We sell living-room furniture and have no closed storage piece between our shelving and our tall cupboards. I need a free-standing two-door cabinet, delivered assembled to homes.

1. Volume is 300 a year in small batches. Works cost should stay under 350 euros.
2. The maker is a small furniture workshop with a modest metal shop. There is no money for dedicated forming or moulding tools, and two fitters do the assembly.
3. Size with the doors shut: at most 1,100 mm wide, 1,000 mm high and 470 mm deep, handles included. Leave at least 200 mm clear underneath for cleaning.
4. Each half must take a row of six standing office files (each 320 high, 290 deep, 75 wide), 15 kg in all. The owner must be able to change the storage heights without tools. Nothing under the files may sag more than 2 mm.
5. It also carries 30 kg on top, so 60 kg altogether.
6. It weighs no more than 50 kg, for two people on a staircase.
7. It must stand steady on floors that are 5 mm out.
8. Empty, with both doors open, it must stand by itself. Once installed, a 25 kg child hanging from the end of an open door must not bring it down.
9. Doors stay shut on their own and open with a pull of 40 N or less.
10. Homes are heated in winter and damp in summer. Expect the moisture content of wood-based material to swing by 3 percentage points. Joints and borders must survive that.
11. Looks: a grey wood body that seems to float above slender copper-coloured legs. The front is flat, with dark doors that feel like leather and a slim gold-coloured border. No fixings show from the front or sides.

The designer's answer:

I start with the loads. The goods weigh 60 kg and the cabinet may weigh 50, so the feet see about 1,080 N. Somebody will drag it while it is full. With friction at 0.4, that puts about 100 N sideways on each foot. The worst case is the child on the door, because that load hangs well in front of the feet.

**One wide space or two bays**

A single shelf across the whole width would be simplest. On a 962 mm span, 15 mm MDF (stiffness 3,000 MPa, 343.5 deep) under 300 N sags 5WL³/384EI = 12 mm. Even 25 mm board sags 2.6 mm, and the limit is 2. So a divider makes two bays of 472 mm, and each takes six files (450 mm). There, 150 N on a 15 mm shelf gives 0.7 mm, or 0.8 with the shelf's own weight. A 12 mm shelf would start at 1.5 mm, and MDF can creep to double its first sag or more.

Each shelf rests on four angle supports with 5 mm pins, at three levels 58 mm apart. On the lowest level there are 357 mm above the shelf. A file pushed to the back ends 94 mm behind the case front, and the hinge arms end at 86, so the files stand behind them.

**The case**

Solid wood suits the look, but a 400 mm deep panel moves about 3 mm across the grain over the moisture swing. That is as much as a door gap, and the timber strains the budget. I use painted 18 mm MDF with 1 mm plywood veneer on the top and sides and ash lipping on the front edges, both lacquered grey. With 22 mm board, the case, divider and doors would gain about 6 kg and take the cabinet to 51 kg.

The sides stand between top and bottom in plain butt joints, each with four 6 x 30 beech dowels. Mitred corners would hide the joint by themselves, but they open if the board thickness varies. The veneer goes on after the glued case is sanded flush, so it covers the joints and lipping anyway. A CNC router cuts, grooves and drills the panels without special tooling. The 6 mm back sits in a groove all round and keeps the case square.

**A flat front with a metal border**

Overlay doors forgive bad gaps, but they stand a door's thickness in front of the case. Inset doors give the flat front, at the price of a 3 mm gap that the fitters must set. Butt hinges would show their knuckles. Plain pivots have no closing spring and no adjustment. Bought concealed hinges with 35 mm cups have both, and their moving centre carries the door's heel past the border with about 2 mm to spare. The door opens to 97 degrees.

Each door is an 18 mm MDF core with 1 mm synthetic leather over the face and edges. The core is symmetrical about mid-height, so one part serves both hands. Eight shallow scored seams radiate from the free edge near the knob, which is turned brass.

The border is 10 x 4 mm brass flat, mitred at the corners and standing 3 mm proud. MDF moves about 0.05% per point of moisture, so over half the long strip a 3-point swing gives 481 x 0.0015 = 0.7 mm. Rigid glue would have to resist that. I bed the strips on 0.5 mm acrylic foam tape, which shears instead, and cut each mitre back by 0.7 mm.

Two 15 N magnetic catches hold each door, at top and bottom near the divider. Referred to the knob they need 30 x 418 / 456.5 = 27 N. The hinge springs bring the pull to an estimated 31 N.

**The stand and the floating gap**

Legs screwed directly to the bottom would be cheap. But dragging puts 100 N x 0.22 m = 22 N m into each leg's root, and wood screws in MDF work loose under that. A welded steel frame takes it in its corners, with 22,000 / 750 = 29 MPa in the tube.

The rails are 22 mm square tube with a 1.5 mm wall. Suppose the worst: 1,000 N of case and goods all at mid-span, shared by the two long rails. Then M = 500 x 944 / 4 = 118 N m. At the weakest section, through the 4 mm weld vent, the modulus is about 660 mm³, which gives 180 MPa against a yield of 235. The real load is spread, and the case helps.

The legs taper from 24 to 14 mm on their two inner faces only, so the outer lines stay straight. Folded sheet would save metal but leaves two seams, about 0.47 m per leg, to weld and dress. For 1,200 legs a year I prefer solid bar, milled on two faces. It costs 0.75 kg a leg, and the mass limit allows that. The 14 mm foot leaves 4 mm of steel round the M6 thread of a bought levelling glide. The stand is powder coated copper after welding.

Grey MDF strips, 12 mm thick and set in 6 mm, separate case from stand and make the shadow gap. Six M6 screws go up through laser-cut tabs on the long rails into tee nuts in the strips. Screws through the rails would need holes for their heads in the underside, the face in tension.

**The child on the door**

With both doors open, about 9 kg of door sits 215 mm in front of the case front, and the other 36 kg about 210 mm behind it. The centre of mass is then (36 x 210 - 9 x 215) / 45 = 125 mm behind the case front, or about 118 behind the front feet. It stands by itself with 45 x 9.81 x 0.118 = 52 N m in hand.

A load 50 mm from the end of an open door acts 0.41 m in front of the feet, so about 127 N tips the cabinet. A 25 kg child is 245 N. Ballast or longer feet would spoil the mass or the look, so I add a bought 600 N wall strap. Its two 4 x 40 screws go through the back, with 30 mm in the divider's edge. The child then pulls it with (245 x 0.41 - 52) / 0.77, roughly 60 N.

**Putting it together**

The stand is welded, dressed, coated and given its glides. The case is built up from the bottom: dowels, sides and divider, then the back slid down its grooves, then the top. Lipping, side veneers and top veneer follow, then the strips underneath and the brass border. The case is screwed to the stand, and the strap, supports and shelves go in. The finished doors are hung and their gaps set. The catches come last, because their slotted holes set the doors flush.

**Check against the brief**

- Size: met. 1,000 wide, 900 high, 420 deep over the knobs. With the glides wound out by 8 mm it is 908 high.
- Clear height: met, 221 mm under the rails.
- Files and levels: met. Six fit in each half with the shelf at its lowest level (the middle one leaves only 299 mm above it), and the supports move by hand. A shelf must be tilted about 20 degrees to pass an open door.
- Sag: 0.8 mm at first by calculation, but missed in the long run. With Eurocode 5's creep factor of 2.25 for MDF indoors it grows to 0.8 x 3.25 = 2.6 mm. The shelves must become 18 mm thick, which gives about 0.5 x 3.25 = 1.6 mm. Creep is to be tested.
- 60 kg load: the rails hold by calculation. The complete cabinet is to be tested.
- Mass: met, 45 kg.
- Uneven floor: met. Each glide gives 8 mm and keeps 12 mm of thread in the leg.
- Standing by itself, empty with doors open: met, by 118 mm.
- Child on a door: missed without the strap. With it hooked to a sound wall the cabinet stays up by calculation, but the hinges and their screws under that load are to be tested. An owner left to hook it might never do so. The two people who deliver the cabinet therefore fix the hook to the wall and hang the strap on it before they leave, which lengthens each delivery. The weak point is that an owner who moves the cabinet later must hook it again. A lasting warning beside the strap must say so, and it isn't in the model yet.
- Door pull: about 31 N, to be tested.
- Moisture: the tape shears by about 1.4 times its thickness, and the two mitres at a corner have 1.4 mm of play between them. If the brass is fitted to damp wood, drying can close them by 0.7 mm along the long strip and 0.5 along the short one, 1.2 in all. Mitres cut back by only 0.3 mm would have 0.6 mm of play, so they would touch and press on the tape. The wider cut leaves the corners 1.4 / √2 = 1 mm open to the eye, and (1.4 + 1.2) / √2 = 1.8 mm if the brass is fitted to dry wood that then swells. To be tested. The case joints are MDF to MDF, which moves alike, but the ash lipping hardly moves along its grain. Both glue lines need a trial over the same swing.
- Looks: met. The stand screws, tabs and strap are underneath or behind.
- Cost: not costed, so it isn't shown to stay under 350 euros. Material, bought parts and working hours must be priced before release. MDF under thin veneer, stock brass and tube, bought hinges and the absence of forming tools serve it.

design.py (build123d, millimetres) builds the pieces and their assembly, and ends with product, the parts list, where each made piece names the folder of its shop programs.

FILE: design.py
"""Two-door cabinet: a dowelled, veneered MDF case with brass trim, on a welded steel stand with tapered legs."""
from cmath import phase, rect
from itertools import pairwise
from math import acos, degrees, radians

from build123d import *

WIDTH, DEPTH, HEIGHT = 1000, 400, 900

# Stand
STAND_H = 243
LEG_NECK, LEG_FOOT = 24, 14  # the two inner faces taper
LEG_R, BLEND_R = 2, 4  # the outer corner, and where a leg runs into a rail
RAIL, RAIL_R = 22, 2
RAIL_WALL, VENT_D = 1.5, 4
GLIDE_FLATS, GLIDE_H, GLIDE_STUD = 12, 6, 20  # the hexagon takes a 12 mm open spanner under the standing cabinet
GLIDE_D, GLIDE_TAP, GLIDE_CORE, GLIDE_DRILL = 6, 22, 5, 25
TAB_W, TAB_L, TAB_T, TAB_R, TAB_HOLE = 40, 26, 3, 6, 8  # the wide hole takes up the welded frame's scatter
BOLT_D, BOLT_L, WASHER_D, WASHER_T = 6, 16, 18, 1.6
BOLT_X = (-420, 0, 420)
TEE_D, TEE_HOLE, TEE_L, TEE_FLANGE, TEE_T = 7.5, 7.4, 9, 19, 1.5  # tee nuts in the spacer
TEE_POCKET, TEE_DEEP = 22, 2  # room for their flanges
SPACER_T, SPACER_INSET = 12, 6
SPACER_W, SPACER_PLAY, SPACER_LONG_PITCH, SPACER_SHORT_PITCH = 60, 0.5, 560, 180  # width, end play and screw pitches
LEG_HEAD, NECK_Z = LEG_NECK + BLEND_R, STAND_H - RAIL
SPACER_MID = SPACER_INSET + SPACER_W / 2
SPACER_LONG, SPACER_SHORT = WIDTH - 2 * SPACER_INSET, DEPTH - 2 * (SPACER_INSET + SPACER_W + SPACER_PLAY)

# Case
BOARD = 18
VENEER_T = 1
LIPPING_T = 7  # solid wood on the front edges
DOWEL_D, DOWEL_L, DOWEL_HOLE, DOWEL_IN_FACE, DOWEL_IN_EDGE = 6, 30, 6.1, 12, 19
DOWEL_Y = (50, 150, 250, 350)
BACK_Y = 384
BACK_T, GROOVE_W, GROOVE_DEEP, BACK_PLAY = 6, 6.5, 8, 1
DIVIDER_Y = 21
TRIM_T, TRIM_PROUD, TRIM_R = 4, 3, 1
TAPE_T, TAPE_W, TRIM_PLAY = 0.5, 6, 0.7  # the trim's elastic bed, and its play at each end
SHELF_T, SHELF_Y, SHELF_GAP, SHELF_DROP = 15, 38, 2.5, 10
PIN_D, PIN_Y, PIN_PITCH = 5, (63, 343), 58  # 5 mm shelf-pin holes at three levels
PIN_L, PIN_PLAY, PIN_DEEP, SUPPORT_T, SUPPORT_W = 8, 0.1, 10, 1.5, 12
STRAP_W, STRAP_L, STRAP_T, STRAP_EYE = 20, 160, 1.5, 8  # wall strap against tipping
STRAP_DROP, STRAP_PITCH, STRAP_END, STRAP_PLATE_T = 76, 32, 12, 2.5  # its screws go through the back into the divider
CASE_Z = STAND_H + SPACER_T
CASE_W, CASE_H = WIDTH - 2 * VENEER_T, HEIGHT - VENEER_T - CASE_Z  # under the veneer
CLEAR_W, CLEAR_H = CASE_W - 2 * BOARD, CASE_H - 2 * BOARD
BAY = (CLEAR_W - BOARD) / 2
LIPPING_W = BOARD - TRIM_T - TAPE_T
DECK_GROOVE = CLEAR_W + 2 * GROOVE_DEEP + GROOVE_W
BACK_SIZE = [clear + 2 * (GROOVE_DEEP - BACK_PLAY) for clear in (CLEAR_W, CLEAR_H)]
SHELF_SIZE = (BAY - 2 * SHELF_GAP, BACK_Y - SHELF_GAP - SHELF_Y)

# Doors: x from the hinge edge, y from mid-height, z from the front face
DOOR_GAP, DOOR_OPEN = 3, 97
FACING_T, CORE_R = 1, 1
SEAM_ANGLES, SEAM_START, SEAM_W, SEAM_DEEP = range(-70, 71, 20), 10, 0.6, 0.3
KNOB_D, KNOB_FOOT, KNOB_L, KNOB_EDGE, KNOB_IN = 15, 9, 20, 0.5, 20
KNOB_THREAD, KNOB_TAP, KNOB_CORE, KNOB_DRILL, KNOB_HOLE, KNOB_SCREW_L = 4, 8, 3.3, 11, 4.5, 25
WAVE_T = 0.5  # wave washer under the knob screw
DOOR_W, DOOR_H, DOOR_T = (CLEAR_W - 3 * DOOR_GAP) / 2, CLEAR_H - 2 * DOOR_GAP, BOARD + FACING_T
KNOB_X = DOOR_W - KNOB_IN

# Concealed hinge for inset doors: 35 mm cup, cup screws 48 apart, plate on the 37/32 system
HINGE_Z = 214
CUP_D, CUP_DEEP, CUP_X, CUP_PITCH, CUP_SCREW_X, FLANGE_T = 35, 12.5, 22.5, 48, 28.5, 2
CUP_H, CUP_WALL = 12, 0.6
PLATE_Y, PLATE_PITCH, PLATE_T = 57, 32, 4  # 38 behind the shut door
ARM_PINS = {"outer": (37, 11), "inner": (28, 33)}  # from the side's inner front edge
CUP_PINS = {"outer": (13.5, 11), "inner": (7, 22)}  # from the door's front hinge edge
LINK_W = {"outer": 14, "inner": 10}
PIVOT_D, EYE_D, EAR_D, HINGE_PLAY = 2.2, 4, 5.2, 0.2

# Magnetic catches
CATCH_X, CATCH_PITCH, CATCH_DEEP, CATCH_FOOT = 60, 38, 15, 3
CATCH_SLOT = 4  # travel in the screw slots that set the door flush
POLE_W, POLE_H, POLE_Z, POLE_PROUD = 24, 8, 9, 1
STRIKE_L, STRIKE_W, STRIKE_T, STRIKE_PITCH, STRIKE_IN = 42, 12, 1.5, 31, 7.5
POLE_Y = DOOR_T + STRIKE_T
CATCH_Y = POLE_Y + POLE_PROUD + CATCH_DEEP / 2
STRIKE_X, STRIKE_Y = CLEAR_W / 2 - DOOR_GAP - CATCH_X, DOOR_H / 2 - STRIKE_IN

# Wood screws (diameter, length) and their pilot holes (diameter, depth)
CUP_SCREW, PLATE_SCREW, CATCH_SCREW, STRIKE_SCREW, SPACER_SCREW = (3.5, 16), (3.5, 18), (3, 16), (2.5, 12), (3.5, 25)
PILOT, SMALL_PILOT, STRIKE_PILOT, SPACER_HOLE = (2.5, 14.5), (2, 14), (1.8, 11.5), 4
STRAP_SCREW, STRAP_PILOT, STRAP_HOLE = (4, 40), (2.8, 33), 4.5

# Hole patterns
BOTH = (-1, 1)
DECK_DOWELS = [(n * (BAY + BOARD), y) for n in (-1, 0, 1) for y in DOWEL_Y]
CATCH_HOLES = [(s * CATCH_X + t * CATCH_PITCH / 2, CATCH_Y) for s in BOTH for t in BOTH]
BOLTS = [(x, y) for y in (SPACER_MID, DEPTH - SPACER_MID) for x in BOLT_X]
SPACER_HOLES = [(s * SPACER_LONG_PITCH / 2, y) for y in (SPACER_MID, DEPTH - SPACER_MID) for s in BOTH] + [
    (s * (WIDTH / 2 - SPACER_MID), (DEPTH + t * SPACER_SHORT_PITCH) / 2) for s in BOTH for t in BOTH]
PIN_HOLES = [(level * PIN_PITCH, y) for y in PIN_Y for level in (-1, 0, 1)]
PLATE_HOLES = [(s * HINGE_Z + t * PLATE_PITCH / 2, PLATE_Y) for s in BOTH for t in BOTH]
STRAP_HEIGHTS = [CLEAR_H / 2 - STRAP_DROP - n * STRAP_PITCH for n in (0, 1)]  # above the middle of the case
CUPS = [(CUP_X, s * HINGE_Z) for s in BOTH]
CUP_HOLES = [(CUP_SCREW_X, s * HINGE_Z + t * CUP_PITCH / 2) for s in BOTH for t in BOTH]
STRIKE_HOLES = [(STRIKE_X + t * STRIKE_PITCH / 2, s * STRIKE_Y) for s in BOTH for t in BOTH]

ON_FLOOR = (Align.CENTER, Align.CENTER, Align.MIN)
HANGING = (Align.CENTER, Align.CENTER, Align.MAX)
FROM_FRONT = (Align.CENTER, Align.MIN, Align.MIN)


def trim_length(clear):
    """Along the strip's axis, between its mitres."""
    return clear + TRIM_T - 2 * TRIM_PLAY


def link_length(link):
    return abs(complex(*CUP_PINS[link]) + DOOR_GAP - complex(*ARM_PINS[link]))


def linkage(opening):
    """The hinge's four-bar: the place of the door's front hinge edge, which passes the trim by 2, and each link's angle."""
    turn = rect(1, radians(-opening))
    centre = {link: complex(*ARM_PINS[link]) - turn * complex(*CUP_PINS[link]) for link in LINK_W}
    span, outer, inner = centre["inner"] - centre["outer"], link_length("outer"), link_length("inner")
    edge = centre["outer"] + rect(outer, phase(span) + acos((outer**2 + abs(span) ** 2 - inner**2) / (2 * outer * abs(span))))
    return (edge.real, edge.imag), {link: degrees(phase(edge - centre[link])) % 360 for link in LINK_W}


def seam_lines():
    """Seams of the facing, radiating from the middle of the door's free edge."""
    edge = FACING_T + CORE_R
    rays = [rect(1, radians(180 + angle)) for angle in SEAM_ANGLES]
    reach = [min((DOOR_W - edge) / abs(ray.real), (DOOR_H / 2 - edge) / abs(ray.imag)) - 1 for ray in rays]
    return [[(DOOR_W + r * ray.real, r * ray.imag) for r in (SEAM_START, end)] for ray, end in zip(rays, reach)]


# Case panels lie outer face down, y from the front of the lipping. The sides stand between the top and the bottom.
def make_top():
    with BuildPart() as top:
        with Locations((0, LIPPING_T)):
            Box(CASE_W, DEPTH - LIPPING_T, BOARD, align=FROM_FRONT)
        with BuildSketch(Plane.XY.offset(BOARD)):
            with Locations((0, BACK_Y + GROOVE_W / 2)):
                SlotOverall(DECK_GROOVE, GROOVE_W)
        extrude(amount=-GROOVE_DEEP, mode=Mode.SUBTRACT)
        with Locations((0, 0, BOARD)):
            with Locations(*DECK_DOWELS):
                Hole(DOWEL_HOLE / 2, DOWEL_IN_FACE)
            with Locations(*CATCH_HOLES):
                Hole(SMALL_PILOT[0] / 2, SMALL_PILOT[1])
    return top.part


def make_bottom():
    with BuildPart() as bottom:
        add(make_top())
        with Locations(*BOLTS):
            Cylinder(TEE_POCKET / 2, TEE_DEEP, align=ON_FLOOR, mode=Mode.SUBTRACT)
        with Locations(*SPACER_HOLES):
            Cylinder(PILOT[0] / 2, PILOT[1], align=ON_FLOOR, mode=Mode.SUBTRACT)
    return bottom.part


def edge_dowels():
    """Mouths of the dowel holes in both ends of an upright panel."""
    return [Pos(s * CLEAR_H / 2, y, BOARD / 2) * Rot(0, s * 90, 0) for s in BOTH for y in DOWEL_Y]


def make_side():
    with BuildPart() as side:
        with Locations((0, LIPPING_T)):
            Box(CLEAR_H, DEPTH - LIPPING_T, BOARD, align=FROM_FRONT)
        with Locations((0, BACK_Y, BOARD - GROOVE_DEEP)):
            Box(CLEAR_H, GROOVE_W, GROOVE_DEEP, align=FROM_FRONT, mode=Mode.SUBTRACT)
        with Locations((0, 0, BOARD)):
            with Locations(*PIN_HOLES):
                Hole(PIN_D / 2, PIN_DEEP)
            with Locations(*PLATE_HOLES):
                Hole(PILOT[0] / 2, PILOT[1])
        with Locations(*edge_dowels()):
            Hole(DOWEL_HOLE / 2, DOWEL_IN_EDGE)
    return side.part


def make_divider():
    with BuildPart() as divider:
        with Locations((0, DIVIDER_Y)):
            Box(CLEAR_H, BACK_Y - DIVIDER_Y, BOARD, align=FROM_FRONT)
        with Locations(*PIN_HOLES):
            Hole(PIN_D / 2)
        with Locations(*edge_dowels()):
            Hole(DOWEL_HOLE / 2, DOWEL_IN_EDGE)
        with Locations(*[Pos(-up, BACK_Y, BOARD / 2) * Rot(-90, 0, 0) for up in STRAP_HEIGHTS]):
            Hole(STRAP_PILOT[0] / 2, STRAP_PILOT[1])
    return divider.part


def make_back():
    with BuildPart() as back:
        Box(*BACK_SIZE, BACK_T, align=ON_FLOOR)
        with Locations(*[(0, -up) for up in STRAP_HEIGHTS]):
            Hole(STRAP_HOLE / 2)
    return back.part


def make_shelf():
    with BuildPart() as shelf:
        Box(*SHELF_SIZE, SHELF_T, align=FROM_FRONT)
    return shelf.part


def make_veneer(length):
    """Laid once the case is glued and sanded flush, over the corner joints and the lipping."""
    with BuildPart() as veneer:
        Box(length, DEPTH, VENEER_T, align=FROM_FRONT)
    return veneer.part


def make_lipping(outside):
    """Narrower than the board, so that it leaves a rebate for the trim and its tape."""
    with BuildPart() as lipping:
        Box(outside, LIPPING_T, LIPPING_W)
        for s in BOTH:
            split(bisect_by=Plane((s * (outside - LIPPING_W) / 2, 0, 0), z_dir=(-s, 0, -1)))
    return lipping.part


def make_trim(clear):
    """Mitred strip along x; its +z face looks into the opening."""
    with BuildPart() as trim:
        with BuildSketch(Plane.YZ):
            RectangleRounded(LIPPING_T + TRIM_PROUD, TRIM_T, TRIM_R)
        extrude(amount=clear / 2 + TRIM_T, both=True)
        for s in BOTH:
            split(bisect_by=Plane((s * trim_length(clear) / 2, 0, 0), z_dir=(-s, 0, -1)))
    return trim.part


def make_spacer(length, pitch, bolts=()):
    """Strip under the case, underside up."""
    with BuildPart() as spacer:
        Box(length, SPACER_W, SPACER_T, align=HANGING)
        with GridLocations(pitch, 0, 2, 1):
            CounterSinkHole(SPACER_HOLE / 2, SPACER_SCREW[0], counter_sink_angle=90)
        for x in bolts:
            with Locations((x, 0)):
                Hole(TEE_HOLE / 2)
    return spacer.part


def door_slab(inset):
    """The door's shape, less so much on its face and its four edges."""
    with BuildPart() as slab:
        with Locations((DOOR_W / 2, 0, inset)):
            Box(DOOR_W - 2 * inset, DOOR_H - 2 * inset, DOOR_T - inset, align=ON_FLOOR)
        fillet(slab.edges().group_by(Axis.Z)[0], CORE_R + FACING_T - inset)
    return slab.part


def make_door_core():
    with BuildPart() as core:
        add(door_slab(FACING_T))
        with Locations((0, 0, DOOR_T)):
            for places, (d, deep) in ((CUPS, (CUP_D, CUP_DEEP)), (CUP_HOLES, PILOT), (STRIKE_HOLES, STRIKE_PILOT)):
                with Locations(*places):
                    Hole(d / 2, deep)
            with Locations((KNOB_X, 0)):
                Hole(KNOB_HOLE / 2)
    return core.part


def make_door_facing():
    """Embossed, through-coloured imitation shagreen, turned over the core's four edges; the flaps meet at the corners."""
    with BuildPart() as facing:
        add(door_slab(0))
        add(door_slab(FACING_T), mode=Mode.SUBTRACT)
        with BuildSketch():
            for ends in seam_lines():
                SlotArc(Edge.make_line(*ends), SEAM_W)
        extrude(amount=SEAM_DEEP, mode=Mode.SUBTRACT)
        with Locations((KNOB_X, 0)):
            Hole(KNOB_HOLE / 2)
    return facing.part


def make_knob():
    with BuildPart() as knob:
        with BuildSketch(Plane.XZ):
            Polygon((0, 0), (KNOB_FOOT / 2, 0), (KNOB_D / 2, KNOB_L - 2 * KNOB_EDGE), (KNOB_D / 2, KNOB_L - KNOB_EDGE),
                    (KNOB_D / 2 - KNOB_EDGE, KNOB_L), (0, KNOB_L), align=None)
        revolve()
        Hole(KNOB_THREAD / 2, KNOB_TAP)
        Hole(KNOB_CORE / 2, KNOB_DRILL)
    return knob.part


def make_leg():
    """Solid, its outer corner on the z axis; the rails butt on its square head."""
    with BuildPart() as leg:
        with Locations((0, 0, GLIDE_H)):
            Box(LEG_HEAD, LEG_HEAD, STAND_H - GLIDE_H, align=Align.MIN)
        fillet(leg.edges().filter_by(Axis.Z).sort_by_distance((0, 0, 0))[0], LEG_R)
        for plane in (Plane.XZ, Plane.YZ):
            with BuildSketch(plane) as taper:
                Polygon((LEG_FOOT, GLIDE_H), (2 * LEG_HEAD, GLIDE_H), (2 * LEG_HEAD, NECK_Z), (LEG_NECK, NECK_Z), align=None)
                fillet(taper.vertices().sort_by_distance((LEG_NECK, NECK_Z))[0], BLEND_R)
            extrude(amount=LEG_HEAD, both=True, mode=Mode.SUBTRACT)
        with Locations(Pos(LEG_FOOT / 2, LEG_FOOT / 2, GLIDE_H) * Rot(180, 0, 0)):
            Hole(GLIDE_D / 2, GLIDE_TAP)
            Hole(GLIDE_CORE / 2, GLIDE_DRILL)
    return leg.part


def make_rail(span):
    """Square tube along x, with a weld vent underneath."""
    with BuildPart() as rail:
        with BuildSketch(Plane.YZ):
            RectangleRounded(RAIL, RAIL, RAIL_R)
            offset(amount=-RAIL_WALL, mode=Mode.SUBTRACT)
        extrude(amount=span / 2 - LEG_HEAD, both=True)
        Cylinder(VENT_D / 2, RAIL, align=HANGING, mode=Mode.SUBTRACT)
    return rail.part


def make_tab():
    with BuildPart() as tab:
        with BuildSketch() as plate:
            Rectangle(TAB_W, TAB_L, align=(Align.CENTER, Align.MIN))
            fillet(plate.vertices().group_by(Axis.Y)[-1], TAB_R)
            with Locations((0, SPACER_MID - RAIL)):
                Circle(TAB_HOLE / 2, mode=Mode.SUBTRACT)
        extrude(amount=TAB_T)
    return tab.part


# Bought parts
def make_hinge_arm():
    """Cranked arm on its cross plate: x from the side's inner face, y from its front edge, pins along z."""
    # Arm and plate are drawn as one, without the closing spring and the slots that set the height
    slot = LINK_W["outer"] + 2 * HINGE_PLAY
    with BuildPart() as arm:
        with BuildSketch() as profile:
            Polygon((8, 86), (8, 44), (22, 32), (34.5, 17), (34.5, 8.5), (39.5, 8.5), (39.5, 26), (20, 48), (20, 86), align=None)
            fillet(profile.vertices().group_by(Axis.Y)[0], 2.4)
            fillet(profile.vertices().filter_by_position(Axis.Y, 15, 50), 10)
        extrude(amount=slot / 2 + 1, both=True)
        with BuildSketch():  # room for the links
            Polygon((10, 0), (42, 0), (42, 15), (38, 15), (38, 25), (27, 38), (10, 38), align=None)
        extrude(amount=slot / 2, both=True, mode=Mode.SUBTRACT)
        with Locations(*ARM_PINS.values()):
            Cylinder(PIVOT_D / 2, slot)
        with BuildSketch(Plane.YZ):
            with Locations((PLATE_Y, 0)):
                RectangleRounded(16, PLATE_PITCH + 14, 5)
        extrude(amount=PLATE_T)
        with Locations((0, 64)):  # saddle
            Box(8, 40, slot, align=(Align.MIN, Align.CENTER, Align.CENTER))
        with Locations(*[Pos(20, y) * Rot(0, 90, 0) for y in (56, 74)]):  # side and depth adjusting screws
            Cylinder(3.5, 2, align=ON_FLOOR)
        with Locations(*[Pos(PLATE_T, PLATE_Y, s * PLATE_PITCH / 2) * Rot(0, 90, 0) for s in BOTH]):
            screw_seat(PLATE_SCREW)
    return arm.part


def make_hinge_link(link):
    """Strip with a rolled eye at each end, along x from its pin in the arm."""
    length = link_length(link)
    with BuildPart() as part:
        with BuildSketch():
            with Locations((0, 0 if link == "outer" else -EYE_D / 4)):
                Rectangle(length, EYE_D / 2, align=Align.MIN)
            with Locations((0, 0), (length, 0)):
                Circle(EYE_D / 2)
                Circle((PIVOT_D + HINGE_PLAY / 2) / 2, mode=Mode.SUBTRACT)
        extrude(amount=LINK_W[link] / 2, both=True)
    return part.part


def make_hinge_cup():
    """In the door's coordinates. The outer link stops against the two ears."""
    with BuildPart() as cup:
        with Locations((CUP_X, 0, DOOR_T)):
            Cylinder(CUP_D / 2 - HINGE_PLAY, CUP_H, align=HANGING)
        with BuildSketch(Plane.XY.offset(DOOR_T)):
            with Locations((CUP_SCREW_X + 2, 0)):
                RectangleRounded(20, CUP_PITCH + 15, 5)
            Polygon((10, -13), (21, -22), (21, 22), (10, 13), align=None)
        extrude(amount=FLANGE_T)
        with BuildSketch(Plane.XY.offset(DOOR_T - CUP_H + CUP_WALL)):
            with Locations((CUP_X, 0)):
                Circle(CUP_D / 2 - HINGE_PLAY - CUP_WALL)
                Rectangle(CUP_D, 18, mode=Mode.INTERSECT)
        extrude(amount=DOOR_T, mode=Mode.SUBTRACT)
        with BuildSketch(*[Plane.XZ.offset(s * (LINK_W["inner"] / 2 + HINGE_PLAY + 1.5)) for s in BOTH]):
            with Locations(CUP_PINS["inner"]):
                Circle(EAR_D / 2)
                Polygon((-1.5, 0), (-1.5, -3), (0, -3), (0, -6), (1.5, -6), (1.5, 0), align=None)
        extrude(amount=1.5, both=True)
        for (x, z), length in ((CUP_PINS["outer"], 20), (CUP_PINS["inner"], 14)):
            with Locations((x, 0, z)):
                Cylinder(PIVOT_D / 2, length, rotation=(90, 0, 0))
        with Locations(*[(CUP_SCREW_X, s * CUP_PITCH / 2, DOOR_T + FLANGE_T) for s in BOTH]):
            screw_seat(CUP_SCREW)
    return cup.part


def screw_seat(screw):
    """Countersunk clearance hole for a wood screw."""
    CounterSinkHole(screw[0] / 2 + 0.1, screw[0], depth=6, counter_sink_angle=90)


def make_catch_housing():
    with BuildPart() as housing:
        with BuildSketch():
            RectangleRounded(CATCH_PITCH + 10, CATCH_DEEP, 3)
        extrude(amount=CATCH_FOOT)
        Box(POLE_W + 5, CATCH_DEEP, POLE_Z + POLE_H / 2 + 2, align=ON_FLOOR)
        fillet(housing.edges().group_by(Axis.Z)[-1], 1.5)
        add(make_catch_magnet(), mode=Mode.SUBTRACT)
        for width, taper, depth in ((2 * CATCH_SCREW[0], 45, CATCH_SCREW[0] / 2), (CATCH_SCREW[0] + 0.2, 0, CATCH_FOOT)):
            with BuildSketch(Plane.XY.offset(CATCH_FOOT)):  # countersunk slots
                with GridLocations(CATCH_PITCH, 0, 2, 1):
                    SlotCenterToCenter(CATCH_SLOT, width, rotation=90)
            extrude(amount=-depth, taper=taper, mode=Mode.SUBTRACT)
    return housing.part


def make_catch_magnet():
    """Ferrite block between two pole plates whose edges stand out of the housing."""
    with BuildPart() as magnet:
        with Locations((0, 0, POLE_Z)):
            Box(POLE_W, CATCH_DEEP - 4, POLE_H)
        with Locations(*[(0, -CATCH_DEEP / 2 - POLE_PROUD, POLE_Z + s * (POLE_H / 2 - 1)) for s in BOTH]):
            Box(POLE_W, 4, 2, align=(Align.CENTER, Align.MIN, Align.CENTER))
    return magnet.part


def make_strike():
    with BuildPart() as strike:
        with BuildSketch():
            SlotOverall(STRIKE_L, STRIKE_W)
        extrude(amount=STRIKE_T)
        with Locations(*[(s * STRIKE_PITCH / 2, 0, STRIKE_T) for s in BOTH]):
            screw_seat(STRIKE_SCREW)
    return strike.part

def make_shelf_support():
    """Angle with a 5 mm pin; the pin points to -x and the ledge to +x."""
    with BuildPart() as support:
        with BuildSketch(Plane.XZ):
            Polygon((0, 4), (0, -SHELF_DROP - SUPPORT_T), (15, -SHELF_DROP - SUPPORT_T), (15, -SHELF_DROP),
                    (SUPPORT_T, -SHELF_DROP), (SUPPORT_T, 4), align=None)
        extrude(amount=SUPPORT_W / 2, both=True)
        with BuildSketch(Plane.YZ):
            Circle((PIN_D - PIN_PLAY) / 2)
        extrude(amount=-PIN_L)
    return support.part


def make_tape(clear):
    with BuildPart() as tape:
        Box(clear, TAPE_W, TAPE_T, align=ON_FLOOR)
    return tape.part


def make_strap():
    """Hangs along +y from its upper screw, as delivered; its eye goes over a hook in the wall."""
    with BuildPart() as strap:
        with Locations((0, -STRAP_END)):
            Box(STRAP_W, STRAP_L, STRAP_T, align=FROM_FRONT)
        with Locations((0, 0), (0, STRAP_PITCH)):
            Hole(STRAP_HOLE / 2)
        with Locations((0, STRAP_L - 2 * STRAP_END)):
            Hole(STRAP_EYE / 2)  # drawn without its eyelet
    return strap.part


def make_strap_plate():
    with BuildPart() as plate:
        with BuildSketch():
            with Locations((0, STRAP_PITCH / 2)):
                RectangleRounded(STRAP_W, STRAP_PITCH + 2 * STRAP_END, 3)
        extrude(amount=STRAP_PLATE_T)
        with Locations((0, 0, STRAP_PLATE_T), (0, STRAP_PITCH, STRAP_PLATE_T)):
            screw_seat(STRAP_SCREW)
    return plate.part


def make_dowel():
    with BuildPart() as dowel:
        Cylinder(DOWEL_D / 2, DOWEL_L, align=ON_FLOOR)  # drawn without its flutes
        chamfer(dowel.edges().filter_by(GeomType.CIRCLE), 0.8)
    return dowel.part


def make_tee_nut():
    with BuildPart() as nut:
        Cylinder(TEE_FLANGE / 2, TEE_T, align=ON_FLOOR)  # drawn without its four prongs
        Cylinder(TEE_D / 2, TEE_L, align=HANGING)
        Hole(BOLT_D / 2)
    return nut.part


def make_glide():
    with BuildPart() as glide:
        with BuildSketch():
            RegularPolygon(GLIDE_FLATS / 2, 6, major_radius=False)
        extrude(amount=GLIDE_H)
        Cylinder(GLIDE_D / 2, GLIDE_H + GLIDE_STUD, align=ON_FLOOR)
    return glide.part


def make_washer(bore, outside, thickness):
    with BuildPart() as washer:
        Cylinder(outside / 2, thickness, align=ON_FLOOR)
        Hole(bore / 2)
    return washer.part


def make_stand_screw():
    with BuildPart() as screw:
        Cylinder(BOLT_D / 2, BOLT_L, align=HANGING)
        Cylinder(5, 6, align=ON_FLOOR)
        with BuildSketch(Plane.XY.offset(6)):
            RegularPolygon(2.5, 6, major_radius=False)
        extrude(amount=-3.3, mode=Mode.SUBTRACT)
    return screw.part


def cross_recess(d, top):
    with Locations((0, 0, top)):
        for turn in (0, 90):
            Box(d, d / 4, d / 2, rotation=(0, 0, turn), align=HANGING, mode=Mode.SUBTRACT)


def make_knob_screw():
    with BuildPart() as screw:
        Cylinder(4, 3.1, align=ON_FLOOR)
        fillet(screw.edges().sort_by(Axis.Z)[-1], 1.6)
        Cylinder(KNOB_THREAD / 2, KNOB_SCREW_L, align=HANGING)
        cross_recess(KNOB_THREAD, 3.1)
    return screw.part


def make_wood_screw(d, length):
    with BuildPart() as screw:
        with BuildSketch(Plane.XZ):
            Polygon((0, 0), (0, -length), (d / 2, 1.2 * d - length), (d / 2, -d / 2), (d, 0), align=None)
        revolve()
        cross_recess(d * 0.8, 0)
    return screw.part


def copies(name, *numbers):
    return [f"{name}-{n}" for n in numbers]


def put(names, way, travel=40):
    return {"put": names, "from": list(way), "travel": travel}


if __name__ == "__main__":
    # A half turn about the case's centre line takes the left side to the right, and the bottom's place to the top's.
    halves = [Pos(0, 0, CASE_Z + CASE_H / 2) * Rot(0, turn, 0) for turn in (0, 180)]
    decks = [half * Pos(0, 0, -CASE_H / 2) for half in halves]
    sides = [half * Pos(-CASE_W / 2, 0) * Rot(0, 90, 0) for half in halves]
    jambs = [half * Pos(-CLEAR_W / 2, 0) for half in halves]
    door_edge, link_angle = linkage(DOOR_OPEN)
    doors = [jamb * Pos(*door_edge) * Rot(0, 0, -DOOR_OPEN) * Rot(-90, 0, 0) for jamb in jambs]
    hinges = [jamb * Pos(0, 0, s * HINGE_Z) for jamb in jambs for s in BOTH]
    catches = [deck * Pos(s * CATCH_X, CATCH_Y, BOARD) for deck in decks for s in BOTH]
    supports = [Pos(x, y, CASE_Z + CASE_H / 2) * Rot(0, 0, turn)
                for left in (-CLEAR_W / 2, BOARD / 2) for x, turn in ((left, 0), (left + BAY, 180)) for y in PIN_Y]
    corners = [Pos(x * WIDTH / 2, y) * Rot(0, 0, 90 * n) for n, (x, y) in enumerate(((-1, 0), (1, 0), (1, DEPTH), (-1, DEPTH)))]
    faces = [Pos(0, 0), Pos(0, DEPTH) * Rot(0, 0, 180)]
    ends = [Pos(s * WIDTH / 2, DEPTH / 2) * Rot(0, 0, s * 90) for s in BOTH]
    on_rail, on_spacer = Pos(0, RAIL / 2, STAND_H - RAIL / 2), Pos(0, SPACER_MID, STAND_H) * Rot(180, 0, 0)
    on_veneer, on_lipping, on_tape = Pos(0, 0, -VENEER_T), Pos(0, LIPPING_T / 2, LIPPING_W / 2), Pos(0, LIPPING_T / 2, LIPPING_W)
    on_trim = Pos(0, (LIPPING_T - TRIM_PROUD) / 2, BOARD - TRIM_T / 2)
    on_back = halves[0] * Pos(0, BACK_Y + BACK_T, STRAP_HEIGHTS[0]) * Rot(-90, 0, 0)
    foot = Pos(LEG_FOOT / 2, LEG_FOOT / 2, GLIDE_H)
    under_tabs = [Pos(x, y, STAND_H - TAB_T) * Rot(180, 0, 0) for x, y in BOLTS]

    def each(piece, places, *offsets):
        return [place * offset * piece for place in places for offset in offsets or [Location()]]

    def at(points, z):
        return [Pos(x, y, z) for x, y in points]

    assembly = Compound(children=[
        decks[0] * make_bottom(),  # Bottom-1
        decks[1] * make_top(),  # Top-1
        *each(make_side(), sides),  # Side
        halves[0] * Pos(-BOARD / 2, 0) * Rot(0, 90, 0) * make_divider(),  # Divider-1
        halves[0] * Pos(0, BACK_Y) * Rot(-90, 0, 0) * make_back(),  # Back-1
        *each(make_dowel(), decks, *at(DECK_DOWELS, BOARD - DOWEL_IN_FACE + 0.5)),  # Dowel
        *each(make_lipping(CASE_W), decks, on_lipping),  # Long lipping
        *each(make_lipping(CASE_H), sides, on_lipping),  # Short lipping
        decks[1] * on_veneer * make_veneer(WIDTH),  # Top veneer-1
        *each(make_veneer(CASE_H), sides, on_veneer),  # Side veneer
        *each(make_tape(CLEAR_W), decks, on_tape),  # Long tape
        *each(make_tape(CLEAR_H), sides, on_tape),  # Short tape
        *each(make_trim(CLEAR_W), decks, on_trim),  # Long trim
        *each(make_trim(CLEAR_H), sides, on_trim),  # Short trim
        on_back * make_strap(),  # Wall strap-1
        on_back * Pos(0, 0, STRAP_T) * make_strap_plate(),  # Strap plate-1
        *each(make_wood_screw(*STRAP_SCREW), [on_back], *at([(0, 0), (0, STRAP_PITCH)], STRAP_T + STRAP_PLATE_T)),  # Strap screw
        *each(make_shelf(), halves[:1], *[Pos(s * (BAY + BOARD) / 2, SHELF_Y, -SHELF_DROP) for s in BOTH]),  # Shelf
        *each(make_shelf_support(), supports),  # Shelf support
        *each(make_catch_housing(), catches),  # Catch housing
        *each(make_catch_magnet(), catches),  # Catch magnet
        *each(make_wood_screw(*CATCH_SCREW), decks, *at(CATCH_HOLES, BOARD + CATCH_FOOT)),  # Catch screw
        *each(make_door_core(), doors),  # Door core
        *each(make_door_facing(), doors),  # Door facing
        *each(make_knob(), doors, Pos(KNOB_X, 0) * Rot(180, 0, 0)),  # Knob
        *each(make_washer(4.3, 9, WAVE_T), doors, Pos(KNOB_X, 0, DOOR_T)),  # Knob washer
        *each(make_knob_screw(), doors, Pos(KNOB_X, 0, DOOR_T + WAVE_T)),  # Knob screw
        *each(make_strike(), doors, *[Pos(STRIKE_X, s * STRIKE_Y, DOOR_T) for s in BOTH]),  # Strike
        *each(make_wood_screw(*STRIKE_SCREW), doors, *at(STRIKE_HOLES, DOOR_T + STRIKE_T)),  # Strike screw
        *each(make_hinge_arm(), hinges),  # Hinge arm
        *each(make_hinge_link("outer"), hinges, Pos(*ARM_PINS["outer"]) * Rot(0, 0, link_angle["outer"])),  # Hinge outer link
        *each(make_hinge_link("inner"), hinges, Pos(*ARM_PINS["inner"]) * Rot(0, 0, link_angle["inner"])),  # Hinge inner link
        *each(make_hinge_cup(), doors, *[Pos(0, -s * HINGE_Z) for s in BOTH]),  # Hinge cup
        *each(make_wood_screw(*CUP_SCREW), doors, *at(CUP_HOLES, DOOR_T + FLANGE_T)),  # Cup screw
        *each(make_wood_screw(*PLATE_SCREW), sides, *at(PLATE_HOLES, BOARD + PLATE_T)),  # Plate screw
        *each(make_spacer(SPACER_LONG, SPACER_LONG_PITCH, BOLT_X), faces, on_spacer),  # Long spacer
        *each(make_spacer(SPACER_SHORT, SPACER_SHORT_PITCH), ends, on_spacer),  # Short spacer
        *each(make_wood_screw(*SPACER_SCREW), at(SPACER_HOLES, STAND_H), Rot(180, 0, 0)),  # Spacer screw
        *each(make_tee_nut(), faces, *[Pos(x, SPACER_MID, CASE_Z) for x in BOLT_X]),  # Tee nut
        *each(make_leg(), corners),  # Leg
        *each(make_glide(), corners, foot * Pos(0, 0, -GLIDE_H)),  # Glide
        *each(make_rail(WIDTH), faces, on_rail),  # Long rail
        *each(make_rail(DEPTH), ends, on_rail),  # Short rail
        *each(make_tab(), faces, *[Pos(x, RAIL, STAND_H - TAB_T) for x in BOLT_X]),  # Tab
        *each(make_washer(6.4, WASHER_D, WASHER_T), under_tabs),  # Washer
        *each(make_stand_screw(), under_tabs, Pos(0, 0, WASHER_T)),  # Stand screw
    ])

    UP, DOWN, FRONT, REAR, LEFT, RIGHT = (0, 0, 1), (0, 0, -1), (0, -1, 0), (0, 1, 0), (-1, 0, 0), (1, 0, 0)
    GREY, PAINT, COPPER = "#8f8d89 paint", "#a3afb8 paint", "#bd8250 paint"
    HINGE = {"bought": "concealed hinge, 35 mm cup, inset, self-closing, with cross plate", "material": "steel", "finish": "nickel steel"}
    CATCH = {"bought": "magnetic catch 15 N with strike plate"}
    TAPE = {"bought": f"double-sided acrylic foam tape {TAPE_W} x {TAPE_T}", "material": "foam", "finish": "grey plastic"}
    # The strap is fitted at the works and hooked to the wall by the two people who deliver the cabinet; hook and plug are not drawn
    STRAP = {"bought": f"furniture anti-tip kit 600 N: webbing strap {STRAP_W} x {STRAP_L}, clamp plate, wall hook and plug"}
    MADE = {**dict.fromkeys(["Bottom", "Top", "Side", "Divider", "Back", "Shelf", "Door core"], ("MDF", PAINT)),
            **dict.fromkeys(["Long spacer", "Short spacer"], ("MDF", GREY)),
            **dict.fromkeys(["Long lipping", "Short lipping"], ("ash", GREY)),
            **dict.fromkeys(["Top veneer", "Side veneer"], ("plywood", GREY)),
            **dict.fromkeys(["Long trim", "Short trim", "Knob"], ("brass C360", "brass")),
            "Door facing": ("leather", "#48464a leather"),  # synthetic leather
            **dict.fromkeys(["Leg", "Long rail", "Short rail", "Tab"], ("mild steel S235", COPPER))}

    # Each door: inner links on the arms, the door on those links, and the outer links closing the loop.
    # The links of a door's two hinges move together and share one body
    swing = linkage(0)[1]["inner"] - link_angle["inner"]
    bodies, joints, loops, stops, door_steps = {"case": ["Bottom-1"]}, [], [], [], []
    for n, (hand, jamb, door) in enumerate(zip(("left", "right"), jambs, doors), 1):
        two, four = (2 * n - 1, 2 * n), range(4 * n - 3, 4 * n + 1)
        axis = list(Plane(jamb).z_dir)
        arm_pin = {link: list((jamb * Pos(*pin, HINGE_Z)).position) for link, pin in ARM_PINS.items()}
        cup_pin = {link: list((door * Pos(x, -HINGE_Z, z)).position) for link, (x, z) in CUP_PINS.items()}
        bodies[f"{hand} door"] = [f"{name}-{n}" for name in ("Door core", "Door facing", "Knob", "Knob washer", "Knob screw")] + (
            copies("Strike", *two) + copies("Hinge cup", *two) + copies("Strike screw", *four) + copies("Cup screw", *four))
        bodies |= {f"{hand} {link} links": copies(f"Hinge {link} link", *two) for link in LINK_W}
        joints += [
            # The hinges' own springs hold the door open or draw it home, and two magnets keep it shut
            {"name": hand, "type": "hinge", "on": "case", "moves": f"{hand} inner links", "at": arm_pin["inner"], "axis": axis,
             "range": [swing, 0], "holds_by": [f"Hinge arm-{2 * n}", f"Hinge inner link-{2 * n}"]},
            # These two pins turn only as far as the loop takes them, about 157 and 32 degrees
            {"name": f"{hand} cup", "type": "hinge", "on": f"{hand} inner links", "moves": f"{hand} door", "at": cup_pin["inner"], "axis": axis},
            {"name": f"{hand} outer", "type": "hinge", "on": "case", "moves": f"{hand} outer links", "at": arm_pin["outer"], "axis": axis}]
        loops += [{"between": [f"{hand} outer links", f"{hand} door"], "at": cup_pin["outer"], "axis": axis}]
        # Both hinges stop the open door and both catches the shut one; one of each is named
        stops += [{"joint": hand, "at": 0, "between": [f"Hinge outer link-{2 * n}", f"Hinge cup-{2 * n}"]},
                  {"joint": hand, "at": swing, "between": [f"Strike-{n + 1}", f"Catch magnet-{n}"]}]
        back = Plane(door).z_dir
        door_steps += [
            {"group": f"{hand} door", "steps": [
                {"put": [f"Door core-{n}"]}, put([f"Door facing-{n}"], -back), put([f"Knob-{n}"], -back),
                put([f"Knob washer-{n}"], back), put([f"Knob screw-{n}"], back),
                put(copies("Strike", *two), back), put(copies("Strike screw", *four), back),
                *[put([f"Hinge {part}-{k}" for part in ("arm", "outer link", "inner link", "cup")], back) for k in two],
                put(copies("Cup screw", *four), back)]},
            put([f"@{hand} door"], FRONT, 150), put(copies("Plate screw", *four), Plane(jamb).x_dir, 100)]

    # Levelling: each glide is wound out by up to 8, which leaves 12 of thread in the leg; its nylon patch keeps it set.
    for n, corner in enumerate(corners, 1):
        bodies[f"glide {n}"] = [f"Glide-{n}"]
        joints += [{"name": f"level {n}", "type": "screw", "on": "case", "moves": f"glide {n}", "at": list((corner * foot).position),
                    "axis": list(DOWN), "pitch": 1, "range": [0, 360 * GLIDE_STUD], "comes_out": True}]

    spacer_steps = [{"group": f"spacer {n}", "steps": [
        {"put": [f"Long spacer-{n}"]}, put(copies("Tee nut", 3 * n - 2, 3 * n - 1, 3 * n), UP)]} for n in (1, 2)]
    # Each strip goes in clear of its tape, by the play of the mitres, and is then pressed onto it.
    trim_steps = [step for size, ways in (("Long", (UP, DOWN)), ("Short", (RIGHT, LEFT))) for n, way in enumerate(ways, 1) for step in (
        put([f"{size} tape-{n}"], way), {"put": [f"{size} trim-{n}"], "path": [list(Vector(way) * TRIM_PLAY), [0, -40, 0]]})]
    six, eight = range(1, 7), range(1, 9)

    product = {
        "name": "Two-door cabinet",
        "yearly": 300,
        "pieces": {
            **{name: {"folder": name.lower().replace(" ", "_"), "material": material, "finish": finish} for name, (material, finish) in MADE.items()},
            **dict.fromkeys(["Hinge arm", "Hinge outer link", "Hinge inner link", "Hinge cup"], HINGE),
            "Catch housing": {**CATCH, "material": "ABS", "finish": "black plastic"},
            "Catch magnet": {**CATCH, "material": "steel", "finish": "zinc steel"},  # ferrite between steel poles
            "Strike": {**CATCH, "material": "steel", "finish": "blackened steel"},
            "Shelf support": {"bought": "angle shelf support, 5 mm pin", "material": "steel", "finish": "nickel steel"},
            **dict.fromkeys(["Long tape", "Short tape"], TAPE),
            "Wall strap": {**STRAP, "material": "fabric", "finish": "black fabric"},
            "Strap plate": {**STRAP, "material": "steel", "finish": "zinc steel"},
            "Dowel": {"bought": "fluted beech dowel 6 x 30", "material": "beech", "finish": "beech"},
            "Tee nut": {"bought": "pronged tee nut M6 x 9", "material": "steel", "finish": "zinc steel", "threads": [
                {"male": False, "d": BOLT_D, "pitch": 1, "from": [0, 0, -TEE_L], "to": [0, 0, TEE_T]}]},
            "Glide": {"bought": "levelling glide M6 x 20 with locking patch, hexagon pad 12 x 6", "material": "steel", "finish": "#8a5a36 plastic",
                      "threads": [{"male": True, "d": GLIDE_D, "pitch": 1, "from": [0, 0, GLIDE_H], "to": [0, 0, GLIDE_H + GLIDE_STUD]}]},
            "Washer": {"bought": "wide washer ISO 7093, 6.4 x 18 x 1.6", "material": "steel", "finish": "zinc steel"},
            "Knob washer": {"bought": f"DIN137 M{KNOB_THREAD}", "finish": "blackened steel"},
            "Stand screw": {"bought": f"ISO4762 M{BOLT_D}x{BOLT_L}"},
            "Knob screw": {"bought": f"ISO7045 M{KNOB_THREAD}x{KNOB_SCREW_L}", "finish": "blackened steel"},
            "Catch screw": {"bought": "WOOD {}x{}".format(*CATCH_SCREW), "finish": "blackened steel"},
            "Strike screw": {"bought": "WOOD {}x{}".format(*STRIKE_SCREW), "finish": "blackened steel"},
            "Spacer screw": {"bought": "WOOD {}x{}".format(*SPACER_SCREW)},
            "Strap screw": {"bought": "WOOD {}x{}".format(*STRAP_SCREW)},
            "Cup screw": {"bought": "WOOD {}x{}".format(*CUP_SCREW)},
            "Plate screw": {"bought": "WOOD {}x{}".format(*PLATE_SCREW)}},
        "bodies": bodies, "joints": joints, "loops": loops, "stops": stops,
        "joins": [
            *[[f"Dowel-{12 * d + 4 * u + k}", panel, "glue"] for d, (deck, uprights) in enumerate((
                ("Bottom-1", ("Side-1", "Divider-1", "Side-2")), ("Top-1", ("Side-2", "Divider-1", "Side-1"))))
              for u, upright in enumerate(uprights) for k in (1, 2, 3, 4) for panel in (deck, upright)],
            *[[deck, panel, "glue"] for deck in ("Bottom-1", "Top-1") for panel in ("Side-1", "Side-2", "Divider-1", "Back-1")],
            *[["Back-1", panel, "glue"] for panel in ("Side-1", "Side-2", "Divider-1")],
            # The tape shears as the board moves against the brass
            *[[a, b, "glue"] for size, panels in (("Long", ("Bottom-1", "Top-1")), ("Short", ("Side-1", "Side-2"))) for n, panel in enumerate(panels, 1)
              for a, b in pairwise([panel, *[f"{size} {layer}-{n}" for layer in ("lipping", "tape", "trim")]])],
            ["Top veneer-1", "Top-1", "glue"],
            *[[f"{a}-{n}", f"{b}-{n}", "glue"] for a, b in (("Side veneer", "Side"), ("Door facing", "Door core")) for n in (1, 2)],
            *[[strip, "Bottom-1", "glue"] for strip in copies("Long spacer", 1, 2) + copies("Short spacer", 1, 2)],
            *[[f"Tee nut-{n}", f"Long spacer-{(n + 2) // 3}", "press"] for n in six],  # held by their prongs
            # The supports slip into their holes, and the shelf's ends keep them in
            *[[f"Shelf-{(n + 3) // 4}", f"Shelf support-{n}", "rests"] for n in eight],
            # TIG welds with the arc on the solid leg, dressed flush before coating
            *[[rail, f"Leg-{n}", "weld"] for rail, legs in (
                ("Long rail-1", (1, 2)), ("Long rail-2", (3, 4)), ("Short rail-1", (1, 4)), ("Short rail-2", (2, 3))) for n in legs],
            *[[f"Tab-{n}", f"Long rail-{(n + 2) // 3}", "weld"] for n in six]],
        "order": [
            {"put": ["Leg-1"]}, put(["Short rail-1"], REAR), put(["Leg-4"], REAR), put(copies("Long rail", 1, 2), RIGHT),
            put(["Leg-2"], RIGHT), put(["Short rail-2"], REAR), put(["Leg-3"], RIGHT),
            put(copies("Tab", *six), UP), put(copies("Glide", 1, 2, 3, 4), DOWN),
            {"group": "case", "steps": [
                {"put": ["Bottom-1"]}, put(copies("Dowel", *range(1, 13)), UP),
                put(["Side-1", "Divider-1", "Side-2"], UP), put(["Back-1"], UP, CASE_H),
                put(copies("Dowel", *range(13, 25)), UP), put(["Top-1"], UP),
                put(copies("Long lipping", 1, 2), FRONT), put(copies("Short lipping", 1, 2), FRONT),
                put(["Side veneer-1"], LEFT), put(["Side veneer-2"], RIGHT), put(["Top veneer-1"], UP),
                *spacer_steps, put(["@spacer 1", "@spacer 2"], DOWN), put(copies("Short spacer", 1, 2), DOWN), put(copies("Spacer screw", *eight), DOWN),
                *trim_steps]},
            put(["@case"], UP), put(copies("Washer", *six), DOWN), put(copies("Stand screw", *six), DOWN),
            put(["Wall strap-1"], REAR), put(["Strap plate-1"], REAR), put(copies("Strap screw", 1, 2), REAR),
            put(copies("Shelf support", 1, 2, 5, 6), RIGHT), put(copies("Shelf support", 3, 4, 7, 8), LEFT),
            # With the doors hung, a shelf goes in or out tilted by 20 degrees
            {"put": copies("Shelf", 1, 2), "path": [[0, 0, 20], [0, -DEPTH, 0]]},
            *door_steps,
            *[put([f"Catch housing-{n}", f"Catch magnet-{n}"], FRONT, 60) for n in (1, 2, 3, 4)],
            put(copies("Catch screw", 1, 2, 3, 4), UP), put(copies("Catch screw", 5, 6, 7, 8), DOWN)],
        "show": [{"move": {"left": swing}, "seconds": 1.5}, {"move": {"right": swing}, "seconds": 1.5},
                 {"move": {"left": swing}, "seconds": 0.8}, {"move": {"left": 0, "right": 0}, "seconds": 2.2}],
        "carries": [{"on": ["Shelf-1"], "newtons": 150}, {"on": ["Shelf-2"], "newtons": 150}, {"on": ["Top-1"], "newtons": 300}],

        "spec": {"size": [None, None, HEIGHT], "grams": 45000}}
